Subject: Fixed vacuum capacitor for our RF generators

Hello,

We build radio-frequency generators and need a fixed vacuum capacitor in a glass envelope for the anode circuit. The same part will also serve for coupling and DC blocking. We expect to take 5,000 a year.

It must be 50 pF within 5%, hold 32 kV peak and carry 28 A rms, both at about 4 MHz. It is sealed for life: our customers have no means of pumping or servicing it.

It pushes sideways into two standard clips for 60 A, 250 V cartridge fuses, which take a 20.6 mm (13/16 in) ferrule. The clips are 12 mm wide and stand 145 mm apart, centre to centre. They are the only support and the only electrical connection, and the generator may be mounted in any position.

The units sit side by side, so nothing may exceed 65 mm across. They go in lengthwise through a 185 mm service opening, so overall length must stay below that. The clips stand on slender ceramic posts, so please keep the mass under 260 g.

A fitter pushes on the middle of the unit with up to 100 N to seat it, and twists it to free it from a tight clip, with up to 2.5 N m at either terminal. Neither may harm the vacuum. Cabinet air reaches 50 °C and carries some dust, which settles on the outside of the parts.

Please propose a design and tell us which points still need testing.

Regards

# The design

**What the brief fixes**

The clips set the terminals: 20.6 mm across and 145 mm between centres. Inside, 50 pF must hold 32 kV peak and carry 28 A rms. The glass carries 1 bar from outside for life, plus 100 N at mid-length and 2.5 N m at a terminal. Those hand loads must stay away from the metal-to-glass seals.

**1. Six nested gaps make 50 pF in a short pack**

One pair of cylinders is the simplest capacitor. At the 65 mm limit, with similar room to the glass, it could be about 38 mm across. With a 1.55 mm gap it gives 0.0556/ln(38/34.9) = 0.65 pF/mm, so it needs about 77 mm of overlap. In a 123 mm envelope that leaves 23 mm per end for stem, seal and rods, which take 48 mm here. A stack of flat plates is short, but each set's posts must pass the other set's plates with full voltage clearance, which costs plate area.

I choose concentric tubes, three on each of two discs, with a can round the outside. The tubes are 25, 21.3, 17.46, 14, 10.5 and 7 mm across, and the can is 28.5 mm. Gaps between walls are 1.53 to 1.72 mm. Summed over the six, 0.0556/ln(D/d) gives 1.82 pF/mm; times 23.1 mm of overlap, that is 42 pF. Rims, end faces and about 2 pF of stray bring the estimate to 50 pF, to be measured.

**2. Rounded rims hold the voltage**

At 32 kV the mean field between walls is at most 32/1.53 = 21 kV/mm. The free edge of a 0.2 mm wall can have a radius of only 0.1 mm and would concentrate that field. Each tube therefore carries a ring of 0.8 mm wire, with a 0.4 mm radius. It stands 0.3 mm proud of each face, so the narrowest gap is 1.23 mm. The can's lip flares away from the other set.

**3. Tantalum can be degassed hot and is the getter as it cools**

The electrodes must be degassed red-hot or hotter, or they will release gas for years. Copper melts at 1,085 °C. Tantalum can be heated to 1,400 °C by induction through the glass, and it absorbs remaining gas as it cools. Cold in service it absorbs little, so if life tests show gas building up, a getter that works cold must be added. It is heavy, so walls are 0.2 mm. Doubling them would add about 30 g, and only 20 g is left under 260 g.

**4. Three rods per end, sealed deep inside**

A metal end cup sealed round the bulb could double as the terminal, but then every push and twist would act on a vacuum seal. I use re-entrant stems instead: a flared tube enters each end of the bulb and carries a pinch with the rods.

At 4 MHz current runs in the outer 0.06 mm of tungsten, so surface counts. Three 2 mm rods have 18.8 mm of perimeter; one rod of the same total section has 10.9 mm. Three also make a tripod that holds an electrode set in any position. They stand on a 15 mm circle.

Tungsten is chosen because its expansion, about 4.5 ppm/K, is close to the 4.0 of the borosilicate sealing glass meant for sleeves and pinches. The model still lists both as 3.3 glass, which must be changed. Each rod first gets its own glass sleeve, 3.5 mm across and 8 mm long, which fuses into one lobe of the pinch.

A short tantalum tube, the foot, slides along each rod until it meets the disc. Rod ends therefore need not be level.

**5. The bulb passes the pack and keeps its distance**

The bulb is 56 mm across with a 1.5 mm wall. The can's lip is 29.3 mm across, 11.8 mm from the glass. The ends roll in to 32 mm mouths, which pass the lip with 1.35 mm all round and take the stems' rims.

A cracked bulb bursts inward, and bare glass would throw splinters. A clear silicone coat, 0.5 mm thick, runs over the bulb from one cement ring to the other to hold them. It brings the bulb to 57 mm across and adds 10 g.

**6. Soft cement and slack leads keep hand loads off the seals**

Each brass cap sits on the 42 mm neck in 2.15 mm of silicone. Over 60 K, brass grows about 0.04 mm more than the glass across the neck; a rigid cement would put that into the glass. The leads are 4 mm² copper strand with 1.5 mm of slack, so a moving cap does not push on the rods.

The terminal has 14.5 mm of straight wall for the 12 mm clip. The caps leave 85 mm of coated glass, 0.38 kV/mm at 32 kV, as allowance for dust. Their rims turn outward, so each shows the other a flat face instead of a cut edge.

**Making, at 5,000 a year**

- Bulb, stem flares, exhaust tube: borosilicate tube worked on a glass lathe and annealed. This asks for even walls and round shoulders.
- Pinches: pressed hot, with draft and rounded lobes.
- Sleeves, rods, feet, electrode tubes: cut from stock sections.
- Backing discs: pierced and blanked in one stroke, so the 3 mm pilot hole is concentric with the rim.
- Can: spun in stages with vacuum anneals, then its floor is cut out.
- Rim rings: bent from wire round a mandrel.
- Caps: drawn from 0.6 mm brass, pierced after drawing, nickel plated.
- Splinter coat: clear liquid silicone, run on while the bulb turns, which sets cold.
- Cement rings: silicone paste dosed into the caps, which sets cold.
- Bought: tin-silver solder preforms and copper strand.

**Assembly**

1. Weld overlong leads to the rods, melt on the sleeves, and fuse three rods into each pinch.
2. Fuse on the stem flares, and the exhaust tube to the ported pinch. Anneal.
3. Weld rings to tubes, tubes to discs from the innermost outward, and the can last.
4. Slide the feet against the discs and weld them.
5. Fuse both mounts into the bulb under argon. A ground pin through the exhaust tube and both pilot holes centres the sets; a bridge sets their depth.
6. Pump, bake at 400 °C, degas the electrodes and melt the exhaust tube shut. Condition to 40 kV behind X-ray shielding.
7. Only now coat the bulb, with its necks masked for the cement, and then fit the caps, since coat, cement and solder would not survive the bake. Thread the leads through, let the cement set in a fixture, then solder and crop.

**Check against the brief**

- 50 pF within 5%: estimated 50; to be tested. The band allows about 1 mm of depth error if all else is right; inward, the 1.4 mm gap at the can's floor allows far less.
- 32 kV peak: to be tested. The field at the rings is estimated at about 50 kV/mm, so polish and conditioning decide it.
- 28 A at 4 MHz: 9.3 A per rod, about 0.4 W each; seal temperature in 50 °C air to be tested.
- Sealed for life: no service parts; leak rate and life to be tested.
- Clips: met, 20.6 mm terminals at 145 mm centres.
- Across: met, 57 mm over the bulb's coat.
- Length: met, 165 mm over the solder beads, below 185 mm.
- Mass: met, 240 g.
- Any position: met; each set is fixed by its three rods, and if the unit slides in upright clips, a cap's shoulder stops it.
- 100 N push: 50 N × 72.5 mm over 3,400 mm³ is 1.1 MPa in the barrel, low for glass. The shoulders, which step in 7 mm to the neck and also bend under the vacuum, are weaker; their stress must be worked out before release, and their wall thickened if it is too high. The cement's hold and the cap's tilt are to be tested.
- 2.5 N m twist: 0.08 MPa in the cement; adhesion to be tested.
- Dust: 85 mm of coated glass; flashover when dirty to be tested.

Weak spots, all still open:

- No spacer bridges the sets, so the glasswork alone holds gap and depth. Sealed samples must be measured, and the sealing jig corrected if they stray.
- The sealing glass, 4.0 ppm/K, leaves 0.5 ppm/K of mismatch at the tungsten and 0.7 at the 3.3 stems, so sample seals must be checked for strain, and a graded glass added if it is too high.
- Outside air bends the stem's flare, by estimate to about 7 MPa. That is the usual long-term design stress for this glass, with no margin, so the flare needs a thicker wall and then a pressure test.
- A drop onto a terminal may crack the glass, and the bulb then bursts inward and throws splinters. The coat is there to hold them, but before release it must be proved by breaking coated bulbs and, since it may hold more dust, by flashover tests when dirty.
- Much above 4 MHz the seals run hotter and need a lower current rating.
- Soft X-rays may also arise in service at 32 kV; they must be measured to settle the cabinet's shielding.

design.py (build123d, millimetres) builds the pieces and their assembly, and ends with product, the parts list, where each made piece names the folder of its shop programs. Its other words: bodies: what moves as one, the first standing still; joins: how the copies of a body hold; order: each copy with the way it comes from, and how far; stands: false if it is held, hung or bolted down; mounted: what a wall, door or bench holds; in_place: wound, tied or threaded where it sits; yearly: how many are made in a year; spec: the ratings, loads, sizes and flows of such a product; harnesses: wires and cables with their ends, holds and runs, cut to length; fills: oil, gas, sand, potting or vacuum in a vessel, not drawn.

FILE: design.py
"""Fixed glass vacuum capacitor, 50 pF, 32 kV peak, 28 A rms."""
from build123d import *


LENGTH = 165

# End caps; each terminal is the 13/16 in ferrule that a 60 A, 250 V fuse clip takes
TERMINAL_D, TERMINAL_H, TERMINAL_R, ROOT_R = 20.6, 17.5, 1.8, 1.2
CAP_D, CAP_H, CAP_R = 47.5, 21.5, 4
RIM_D, RIM_R = 56.5, 2.5
CAP_T, LEAD_HOLE_D = 0.6, 2.9
BEAD_R, BEAD_H, BEAD_CIRCLE = 3.3, 1, 14

# Bulb; its ends are rolled in to mouths that just pass the electrodes
BULB_D, BULB_L, SHOULDER_H, SHOULDER_R = 56, 80, 3.5, 6
NECK_D, NECK_R, GLASS_L, GLASS_T = 42, 2, 123, 1.5
MOUTH_D, MOUTH_R = 32, 4.5
COAT_T = 0.5  # holds the splinters if the glass breaks

# Stems
STEM_D, STEM_H = 25, 25
FLARE_R = 3
PINCH_H, DOME_H, DOME_R = 11, 5, 4.5
LOBE_W, LOBE_REACH, LOBE_R, CROTCH_R, LOBE_DRAFT = 9, 12.4, 3.5, 2, 1.5
SLEEVE_D, SLEEVE_L = 3.5, 8
EXHAUST_D, EXHAUST_T, EXHAUST_L, TIP_L, TIP_R = 6, 1, 40, 7, 0.8

# Conductors, three at each end; the turns are degrees about the axis
RODS, ROD_D, ROD_CIRCLE, ROD_L = 3, 2, 15, 32
LOWER_TURN, UPPER_TURN = 72, -7
FOOT_D, FOOT_T, FOOT_H, ROD_SHORT = 3.1, 0.5, 3.5, 0.5  # a rod ends short of its disc
LEAD_MM2, LEAD_JOINT = 4, 1  # bare strand, 2.6 across, stiff for this length at each joint
LEAD_SLACK, LEAD_TURN = 1.5, 35  # the slack bows it aside, so that the cap can't push on the seals

# Electrodes: the can and the even tubes hang from the upper disc, the odd tubes stand on the lower. The six gaps
# are 1.5 to 1.7 between walls and over 1.2 at the rims, and give 50 pF from terminal to terminal, 2 of them stray
CAN_D, CAN_H, CAN_R, PACK_H, LIP_W, LIP_R = 28.5, 26, 2, 27.5, 0.4, 1
DISC_D, DISC_T, DISC_R = 25, 0.6, 0.4
PILOT_D, CAN_HOLE_D = 3, 22.5
TUBE_DS = 25, 21.3, 17.46, 14, 10.5, 7  # stock sizes (the third is 11/16 in)
WALL_T, RING_WIRE, END_GAP = 0.2, 0.8, 1.6  # the end gap lies between a rim and the other disc

# Heights at the lower end; the upper end is the same, turned over
MIDDLE = LENGTH / 2
MOUTH_Z = MIDDLE - GLASS_L / 2
PINCH_Z = MOUTH_Z + STEM_H
FLOOR_Z = MIDDLE - PACK_H / 2 + DISC_T
SPLICE_Z = FLOOR_Z - DISC_T - ROD_SHORT - ROD_L
LEAD_Z = BEAD_H + CAP_T
TUBE_L = PACK_H - 2 * DISC_T - END_GAP - RING_WIRE
RING_Z = FLOOR_Z + TUBE_L + RING_WIRE / 2
RIM_H = TERMINAL_H + CAP_H - CAP_T
CEMENT_Z = MOUTH_Z + MOUTH_R
CEMENT_H = BEAD_H + RIM_H - RIM_R - CEMENT_Z

TUBES = range(1, len(TUBE_DS) + 1)
ON_BASE = (Align.CENTER, Align.CENTER, Align.MIN)
LOWER, UPPER = ENDS = Rot(Z=LOWER_TURN), Pos(Z=LENGTH) * Rot(Z=UPPER_TURN) * Rot(X=180)
ROD_SPOTS = PolarLocations(ROD_CIRCLE / 2, RODS).locations
BEAD_SPOTS = PolarLocations(BEAD_CIRCLE / 2, RODS).locations
GLASS = "borosilicate glass 3.3"
AMPS = 28

# Profiles as (r, z) corners; a third number rounds the corner
CAP_LINE = [(0, 0), (TERMINAL_D / 2, 0, TERMINAL_R), (TERMINAL_D / 2, TERMINAL_H, ROOT_R),
            (CAP_D / 2, TERMINAL_H, CAP_R), (CAP_D / 2, RIM_H, RIM_R), (RIM_D / 2, RIM_H)]
BULB_END = [(BULB_D / 2, BULB_L / 2, SHOULDER_R), (NECK_D / 2, BULB_L / 2 + SHOULDER_H, NECK_R),
            (NECK_D / 2, GLASS_L / 2, MOUTH_R), (MOUTH_D / 2, GLASS_L / 2)]
BULB_LINE = [(r, -z, *radius) for r, z, *radius in reversed(BULB_END)] + BULB_END
COAT_END = [*BULB_END[:2], (NECK_D / 2, MIDDLE - CEMENT_Z - CEMENT_H)]
COAT_LINE = COAT_END[::-1] + [(r, -z, *radius) for r, z, *radius in COAT_END]  # runs down, so its wall lies outside the glass
FLARE_LINE = [(MOUTH_D / 2, GLASS_T), (STEM_D / 2, GLASS_T, FLARE_R), (STEM_D / 2, STEM_H)]
DOME_LINE = [(0, 0), (STEM_D / 2, 0), (STEM_D / 2, DOME_H, DOME_R), (0, DOME_H)]
HOLLOW_LINE = [(0, 0), (STEM_D / 2 - GLASS_T, 0), (STEM_D / 2 - GLASS_T, DOME_H - GLASS_T, DOME_R - GLASS_T), (0, DOME_H - GLASS_T)]
EXHAUST_LINE = [(0, 0), (EXHAUST_D / 2, 0), (EXHAUST_D / 2, EXHAUST_L - TIP_L, TIP_L), (TIP_R, EXHAUST_L, TIP_R), (0, EXHAUST_L)]
EXHAUST_BORE = [(0, -1), (EXHAUST_D / 2 - EXHAUST_T, -1),
                (EXHAUST_D / 2 - EXHAUST_T, EXHAUST_L - TIP_L, TIP_L - EXHAUST_T), (0, EXHAUST_L - 2 * EXHAUST_T)]
CAN_LINE = [(0, 0), (CAN_D / 2, 0, CAN_R), (CAN_D / 2, CAN_H - LIP_W, LIP_R), (CAN_D / 2 + LIP_W, CAN_H)]


def contour(corners):
    return FilletPolyline([c[:2] for c in corners], radius=[c[2] if len(c) > 2 else 0 for c in corners[1:-1]])


def profile(corners, wall=0):
    """Sketch for a revolve: a wall on the left of the corners, or all that they enclose."""
    with BuildSketch(Plane.XZ, mode=Mode.PRIVATE) as sketch:
        with BuildLine():
            contour(corners)
            if wall:
                offset(amount=wall, side=Side.LEFT)
            else:
                Line(corners[-1], corners[0])
        make_face()
    return sketch.sketch


def make_bulb():
    with BuildPart() as bulb:
        revolve(profile(BULB_LINE, GLASS_T))
    return bulb.part


def make_splinter_coat():
    """As set on the bulb, from one cement ring to the other."""
    with BuildPart() as coat:
        revolve(profile(COAT_LINE, COAT_T))
    return coat.part


def make_stem_flare():
    """As fused: its rim stands in the bulb's mouth, which is worked down on it."""
    with BuildPart() as flare:
        revolve(profile(FLARE_LINE, GLASS_T))
    return flare.part


def pinch_form():
    """A dome that closes the stem, with a lobe for each rod."""
    span = LOBE_REACH - LOBE_W / 2
    with BuildPart() as form:
        with BuildSketch() as star:
            with PolarLocations(span / 2, RODS):
                SlotCenterToCenter(span, LOBE_W)
            fillet(star.vertices().sort_by_distance((0, 0))[:RODS], CROTCH_R)
        extrude(amount=PINCH_H, taper=LOBE_DRAFT)
        fillet(form.edges().group_by(Axis.Z)[-1], LOBE_R)
        revolve(profile(DOME_LINE))
    return form.part


def make_pinch():
    """As melted down on the sleeves."""
    with BuildPart() as pinch:
        add(pinch_form())
        revolve(profile(HOLLOW_LINE), mode=Mode.SUBTRACT)
        with Locations(ROD_SPOTS):
            Hole(SLEEVE_D / 2)
    return pinch.part


def make_ported_pinch():
    with BuildPart() as pinch:
        add(make_pinch())
        Hole(EXHAUST_D / 2 - EXHAUST_T)  # pumping port
    return pinch.part


def make_seal_sleeve():
    """Glass that matches tungsten, as melted down on its rod."""
    with BuildPart() as sleeve:
        Cylinder(SLEEVE_D / 2, SLEEVE_L, align=ON_BASE)
        Hole(ROD_D / 2)
    return sleeve.part


def make_exhaust_tube():
    """As melted shut after pumping."""
    with BuildPart() as tube:
        revolve(profile(EXHAUST_LINE))
        revolve(profile(EXHAUST_BORE), mode=Mode.SUBTRACT)
    return tube.part


def make_rod():
    with BuildPart() as rod:
        Cylinder(ROD_D / 2, ROD_L, align=ON_BASE)
    return rod.part


def make_rod_foot():
    """Slides on its rod until it stands on the disc, so no rod has to be bent or cut to suit."""
    with BuildPart() as foot:
        Cylinder(FOOT_D / 2, FOOT_H, align=ON_BASE)
        Hole(FOOT_D / 2 - FOOT_T)
    return foot.part


def make_backing_disc():
    with BuildPart() as disc:
        Cylinder(DISC_D / 2, DISC_T, align=ON_BASE)
        fillet(disc.edges().sort_by(Axis.Z)[0], DISC_R)  # the die-rolled edge, tumbled round
        Hole(PILOT_D / 2)  # takes the centring pin, then vents the pack
    return disc.part


def make_can():
    """The outermost electrode, which shrouds the pack; its lip flares away from the other set."""
    with BuildPart() as can:
        revolve(profile(CAN_LINE, WALL_T))  # the lip's edge is polished round and drawn square
        Hole(CAN_HOLE_D / 2)  # passes over the upper tubes
    return can.part


def make_electrode_tube(number):
    with BuildPart() as tube:
        Cylinder(TUBE_DS[number - 1] / 2, TUBE_L, align=ON_BASE)
        Hole(TUBE_DS[number - 1] / 2 - WALL_T)
    return tube.part


def make_rim_ring(number):
    """A round bead on a tube's free edge, which keeps the field there from starting sparks."""
    with BuildPart() as ring:
        Torus((TUBE_DS[number - 1] - WALL_T) / 2, RING_WIRE / 2)
    return ring.part


def make_end_cap():
    with BuildPart() as cap:
        revolve(profile(CAP_LINE, CAP_T))
        with Locations(BEAD_SPOTS):
            Hole(LEAD_HOLE_D / 2)
    return cap.part


def make_cement_ring():
    """Takes the clip's force from the cap into the bulb's neck, and gives as brass and glass expand."""
    with BuildPart() as ring:
        Cylinder(CAP_D / 2 - CAP_T, CEMENT_H, align=ON_BASE)
        Hole(NECK_D / 2)
    return ring.part


def make_solder_bead():
    """As melted over a lead's end, on the terminal's round edge."""
    with BuildPart() as terminal:
        Cylinder(TERMINAL_D / 2, TERMINAL_H, align=ON_BASE)
        fillet(terminal.edges().sort_by(Axis.Z)[0], TERMINAL_R)
    with BuildPart() as bead:
        Sphere(BEAD_R, align=ON_BASE)
        with Locations((-BEAD_CIRCLE / 2, 0, BEAD_H)):
            add(terminal, mode=Mode.SUBTRACT)
        with Locations((0, 0, BEAD_H)):
            Cylinder(LEAD_HOLE_D / 2, CAP_T, align=ON_BASE)  # the soaked strand in the cap's hole
    return bead.part


if __name__ == "__main__":
    spots = [end * spot for end in ENDS for spot in ROD_SPOTS]
    cap, flare, disc, cement = make_end_cap(), make_stem_flare(), make_backing_disc(), make_cement_ring()
    rod, sleeve, foot, bead = make_rod(), make_seal_sleeve(), make_rod_foot(), make_solder_bead()
    assembly = Compound(children=[
        Pos(Z=MIDDLE) * make_bulb(),  # Bulb-1
        *[end * Pos(Z=MOUTH_Z) * flare for end in ENDS],  # Stem flare
        LOWER * Pos(Z=PINCH_Z) * make_pinch(),  # Pinch-1
        UPPER * Pos(Z=PINCH_Z) * make_ported_pinch(),  # Ported pinch-1
        UPPER * Pos(Z=PINCH_Z + DOME_H - GLASS_T) * Rot(X=180) * make_exhaust_tube(),  # Exhaust tube-1
        *[spot * Pos(Z=SPLICE_Z) * rod for spot in spots],  # Rod
        *[spot * Pos(Z=PINCH_Z + PINCH_H - SLEEVE_L) * sleeve for spot in spots],  # Seal sleeve
        *[spot * Pos(Z=FLOOR_Z - DISC_T) * Rot(X=180) * foot for spot in spots],  # Rod foot
        *[end * Pos(Z=FLOOR_Z - DISC_T) * disc for end in ENDS],  # Backing disc
        UPPER * Pos(Z=FLOOR_Z) * make_can(),  # Can-1
        LOWER * Pos(Z=FLOOR_Z) * make_electrode_tube(1),  # Electrode tube 1-1
        UPPER * Pos(Z=FLOOR_Z) * make_electrode_tube(2),  # Electrode tube 2-1
        LOWER * Pos(Z=FLOOR_Z) * make_electrode_tube(3),  # Electrode tube 3-1
        UPPER * Pos(Z=FLOOR_Z) * make_electrode_tube(4),  # Electrode tube 4-1
        LOWER * Pos(Z=FLOOR_Z) * make_electrode_tube(5),  # Electrode tube 5-1
        UPPER * Pos(Z=FLOOR_Z) * make_electrode_tube(6),  # Electrode tube 6-1
        LOWER * Pos(Z=RING_Z) * make_rim_ring(1),  # Rim ring 1-1
        UPPER * Pos(Z=RING_Z) * make_rim_ring(2),  # Rim ring 2-1
        LOWER * Pos(Z=RING_Z) * make_rim_ring(3),  # Rim ring 3-1
        UPPER * Pos(Z=RING_Z) * make_rim_ring(4),  # Rim ring 4-1
        LOWER * Pos(Z=RING_Z) * make_rim_ring(5),  # Rim ring 5-1
        UPPER * Pos(Z=RING_Z) * make_rim_ring(6),  # Rim ring 6-1
        Pos(Z=MIDDLE) * make_splinter_coat(),  # Splinter coat-1
        *[end * Pos(Z=BEAD_H) * cap for end in ENDS],  # End cap
        *[end * Pos(Z=CEMENT_Z) * cement for end in ENDS],  # Cement ring
        *[end * spot * bead for end in ENDS for spot in BEAD_SPOTS],  # Solder bead
    ])


def point(place, z):
    return [round(v, 2) for v in (place * Pos(Z=z)).position]


# Both ends are joined and built alike: a mount is made aside, sealed into the bulb, then capped
joins, leads, mounts, sealing, capping = [], [], [], [], []
for end, place, name, pinch, stem, tubes, cans, out in ((1, LOWER, "Lower", "Pinch-1", ["Stem flare-1"], (5, 3, 1), [], -1),
                                                        (2, UPPER, "Upper", "Ported pinch-1", ["Exhaust tube-1", "Stem flare-2"], (6, 4, 2), ["Can-1"], 1)):
    rods = range(RODS * (end - 1) + 1, RODS * end + 1)
    disc = f"Backing disc-{end}"
    outside, inside = {"from": [0, 0, out], "travel": 80}, {"from": [0, 0, -out], "travel": 40}
    joins += [[pinch, glass, "weld"] for glass in stem] + [[f"Stem flare-{end}", "Bulb-1", "weld"]]  # fused in the flame
    joins += [[f"Cement ring-{end}", other, "glue"] for other in ("Bulb-1", f"End cap-{end}")]
    # Tantalum is laser welded all round under argon. A ring is fused to its tube and polished with it; the tubes go on
    # the disc innermost first, in a split jig that centres each on the pilot hole within 0.03, and the can last
    joins += [[disc, can, "weld"] for can in cans]
    for n in tubes:
        joins += [[f"Electrode tube {n}-1", other, "weld"] for other in (f"Rim ring {n}-1", disc)]
        mounts += [{"group": f"Rimmed tube {n}", "steps": [{"put": [f"Electrode tube {n}-1"]}, {"put": [f"Rim ring {n}-1"], **inside}]}]
    for n, rod_spot, bead_spot in zip(rods, ROD_SPOTS, BEAD_SPOTS):
        joins += [[f"Rod-{n}", f"Seal sleeve-{n}", "weld"],  # a glass-to-metal seal, melted on the oxidised rod
                  [f"Seal sleeve-{n}", pinch, "weld"],  # fused and pinched, the rods standing in a drilled block
                  [f"Rod-{n}", f"Rod foot-{n}", "weld"],  # resistance weld across the foot
                  [f"Rod foot-{n}", disc, "weld"],  # round the foot, by laser
                  [f"Solder bead-{n}", f"End cap-{end}", "solder"]]
        mounts += [{"group": f"Conductor {n}", "steps": [{"put": [f"Rod-{n}"]}, {"put": [f"Seal sleeve-{n}"], **inside}]}]
        # A lead is butt welded to its rod through a nickel bead, 50 overlong, and lies aside while glass is worked. After pumping it is
        # pickled, tinned at its end, threaded through the cap, pushed back to a bow, soldered and cropped; listed as cropped
        leads += [{"name": f"Lead {n}", "after": f"Rod-{n}",
                   "ends": {"rod": {"on": f"Rod-{n}", "by": "weld", "at": point(place * rod_spot, SPLICE_Z), "out": [0, 0, out]},
                            "cap": {"on": f"Solder bead-{n}", "by": "solder", "at": point(place * bead_spot, LEAD_Z), "out": [0, 0, -out],
                                    "after": f"Solder bead-{n}"}},
                   "runs": [["rod", round(SPLICE_Z - LEAD_Z - 2 * LEAD_JOINT + LEAD_SLACK, 1),
                             point(place * Rot(Z=LEAD_TURN) * bead_spot, (SPLICE_Z + LEAD_Z) / 2), "cap"]],
                   "wires": [[name, "rod.1", "cap.1", f"{LEAD_MM2} mm2 bare copper flex brown", round(AMPS / RODS, 1)]]}]
    # The stem is annealed and its rods are cleaned before the electrode goes on, in a jig that holds it true to the stem's bore within 0.05
    mounts += [{"group": f"{name} electrode",
                "steps": [{"put": [disc]}, *({"put": [wall], **inside} for wall in [f"@Rimmed tube {n}" for n in tubes] + cans)]},
               {"group": f"{name} mount",
                "steps": [{"put": [pinch]}, *({"put": [f"@Conductor {n}"], **outside} for n in rods), *({"put": [glass], **outside} for glass in stem),
                          {"put": [f"Rod foot-{n}" for n in rods], **inside}, {"put": [f"@{name} electrode"], **inside}]}]
    # On the lathe each stem sits on an arbor, and a ground alumina pin through the open exhaust tube and both discs centres the sets;
    # a bridge sets only their depth. Argon flows through the bulb while the seams are fused and flame annealed, so the tantalum stays bright.
    # With the pin out it is pumped and baked, the electrodes are degassed by induction at 1400 C to be the getter,
    # the exhaust tube is melted shut, and the gaps are conditioned to 40 kV
    sealing += [{"put": [f"@{name} mount"], **outside}]
    # The paste is spread in the cap and sets cold, in a fixture that holds the length and both terminals in line within 0.2
    capping += [{"group": f"{name} pasted cap", "steps": [{"put": [f"End cap-{end}"]}, {"put": [f"Cement ring-{end}"], "in_place": "poured"}]},
                {"put": [f"@{name} pasted cap"], **outside}, {"put": [f"Solder bead-{n}" for n in rods], **outside}]

TANTALUM = {"material": "tantalum", "finish": "#5c5d63 metal"}
product = {
    "name": "Fixed glass vacuum capacitor, 50 pF, 32 kV",
    "yearly": 5000,
    "pieces": {
        "Bulb": {"folder": "bulb", "material": GLASS, "finish": "clear"},
        "Stem flare": {"folder": "stem_flare", "material": GLASS, "finish": "clear"},
        "Pinch": {"folder": "pinch", "material": GLASS, "finish": "#74a810 glass"},
        "Ported pinch": {"folder": "ported_pinch", "material": GLASS, "finish": "#74a810 glass"},
        # A sound seal shows the bronze of the rod's oxide
        "Seal sleeve": {"folder": "seal_sleeve", "material": GLASS, "finish": "#8a5a14 glass"},
        "Exhaust tube": {"folder": "exhaust_tube", "material": GLASS, "finish": "clear"},
        # Tungsten and tantalum are bare; the greys are their own
        "Rod": {"folder": "rod", "material": "tungsten", "finish": "#38383c metal"},
        "Rod foot": {"folder": "rod_foot", **TANTALUM},
        "Backing disc": {"folder": "backing_disc", **TANTALUM},
        "Can": {"folder": "can", **TANTALUM},
        **{f"Electrode tube {n}": {"folder": f"electrode_tube_{n}", **TANTALUM} for n in TUBES},
        **{f"Rim ring {n}": {"folder": f"rim_ring_{n}", **TANTALUM} for n in TUBES},
        # Clear liquid silicone, run on while the sealed bulb turns, its necks masked for the cement
        "Splinter coat": {"folder": "splinter_coat", "material": "silicone", "finish": "clear"},
        "End cap": {"folder": "end_cap", "material": "brass C260", "finish": "nickel"},
        # Iron-oxide red silicone capping cement: a neutral-curing paste that doesn't slump
        "Cement ring": {"folder": "cement_ring", "material": "silicone", "finish": "#7a1c14 silicone"},
        # Tin-silver solder, bought as a ring and drawn as melted
        "Solder bead": {"bought": "solder preform Sn96.5Ag3.5, 0.1 g", "material": "tin", "finish": "tin", "grams": 0.1},
    },
    "bodies": {"capacitor": ["Bulb-1"]},
    "joins": [*joins, ["Splinter coat-1", "Bulb-1", "glue"]],
    "harnesses": leads,
    "order": [*mounts, {"put": ["Bulb-1"]}, *sealing, {"put": ["Splinter coat-1"], "in_place": "poured"}, *capping],
    "fills": [{"in": "Bulb-1", "of": "vacuum", "litres": 0.19}],
    "stands": False,
    "mounted": ["End cap-1", "End cap-2"],  # in two fuse clips
    "spec": {
        "size": [BULB_D + 2 * COAT_T, BULB_D + 2 * COAT_T, LENGTH], "grams": 240,
        "picofarads": 50, "volts": 32000, "amps": AMPS,  # volts peak, amps rms
        "mates": [["End cap-1", "60 A fuse clip ferrule 20.6", [0, 0, BEAD_H], [0, 0, -1]],
                  ["End cap-2", "60 A fuse clip ferrule 20.6", [0, 0, LENGTH - BEAD_H], [0, 0, 1]]],
        "vacuum": ["Bulb-1", "Stem flare-1", "Stem flare-2", "Pinch-1", "Ported pinch-1", "Exhaust tube-1", "Backing disc-1", "Backing disc-2", "Can-1",
                   *(f"{piece}-{n}" for piece in ("Rod", "Seal sleeve", "Rod foot") for n in range(1, 2 * RODS + 1)),
                   *(f"{piece} {n}-1" for piece in ("Electrode tube", "Rim ring") for n in TUBES)],
        "mbar": 1e-6, "bake_c": 400,  # baked before the coat and the caps go on
        "loads": [{"in": "Bulb-1", "bar": -1},  # the air outside
                  {"on": "Bulb-1", "newtons": 100, "way": [0, 1, 0]}],  # a hand that pushes it into its clips
    },
}
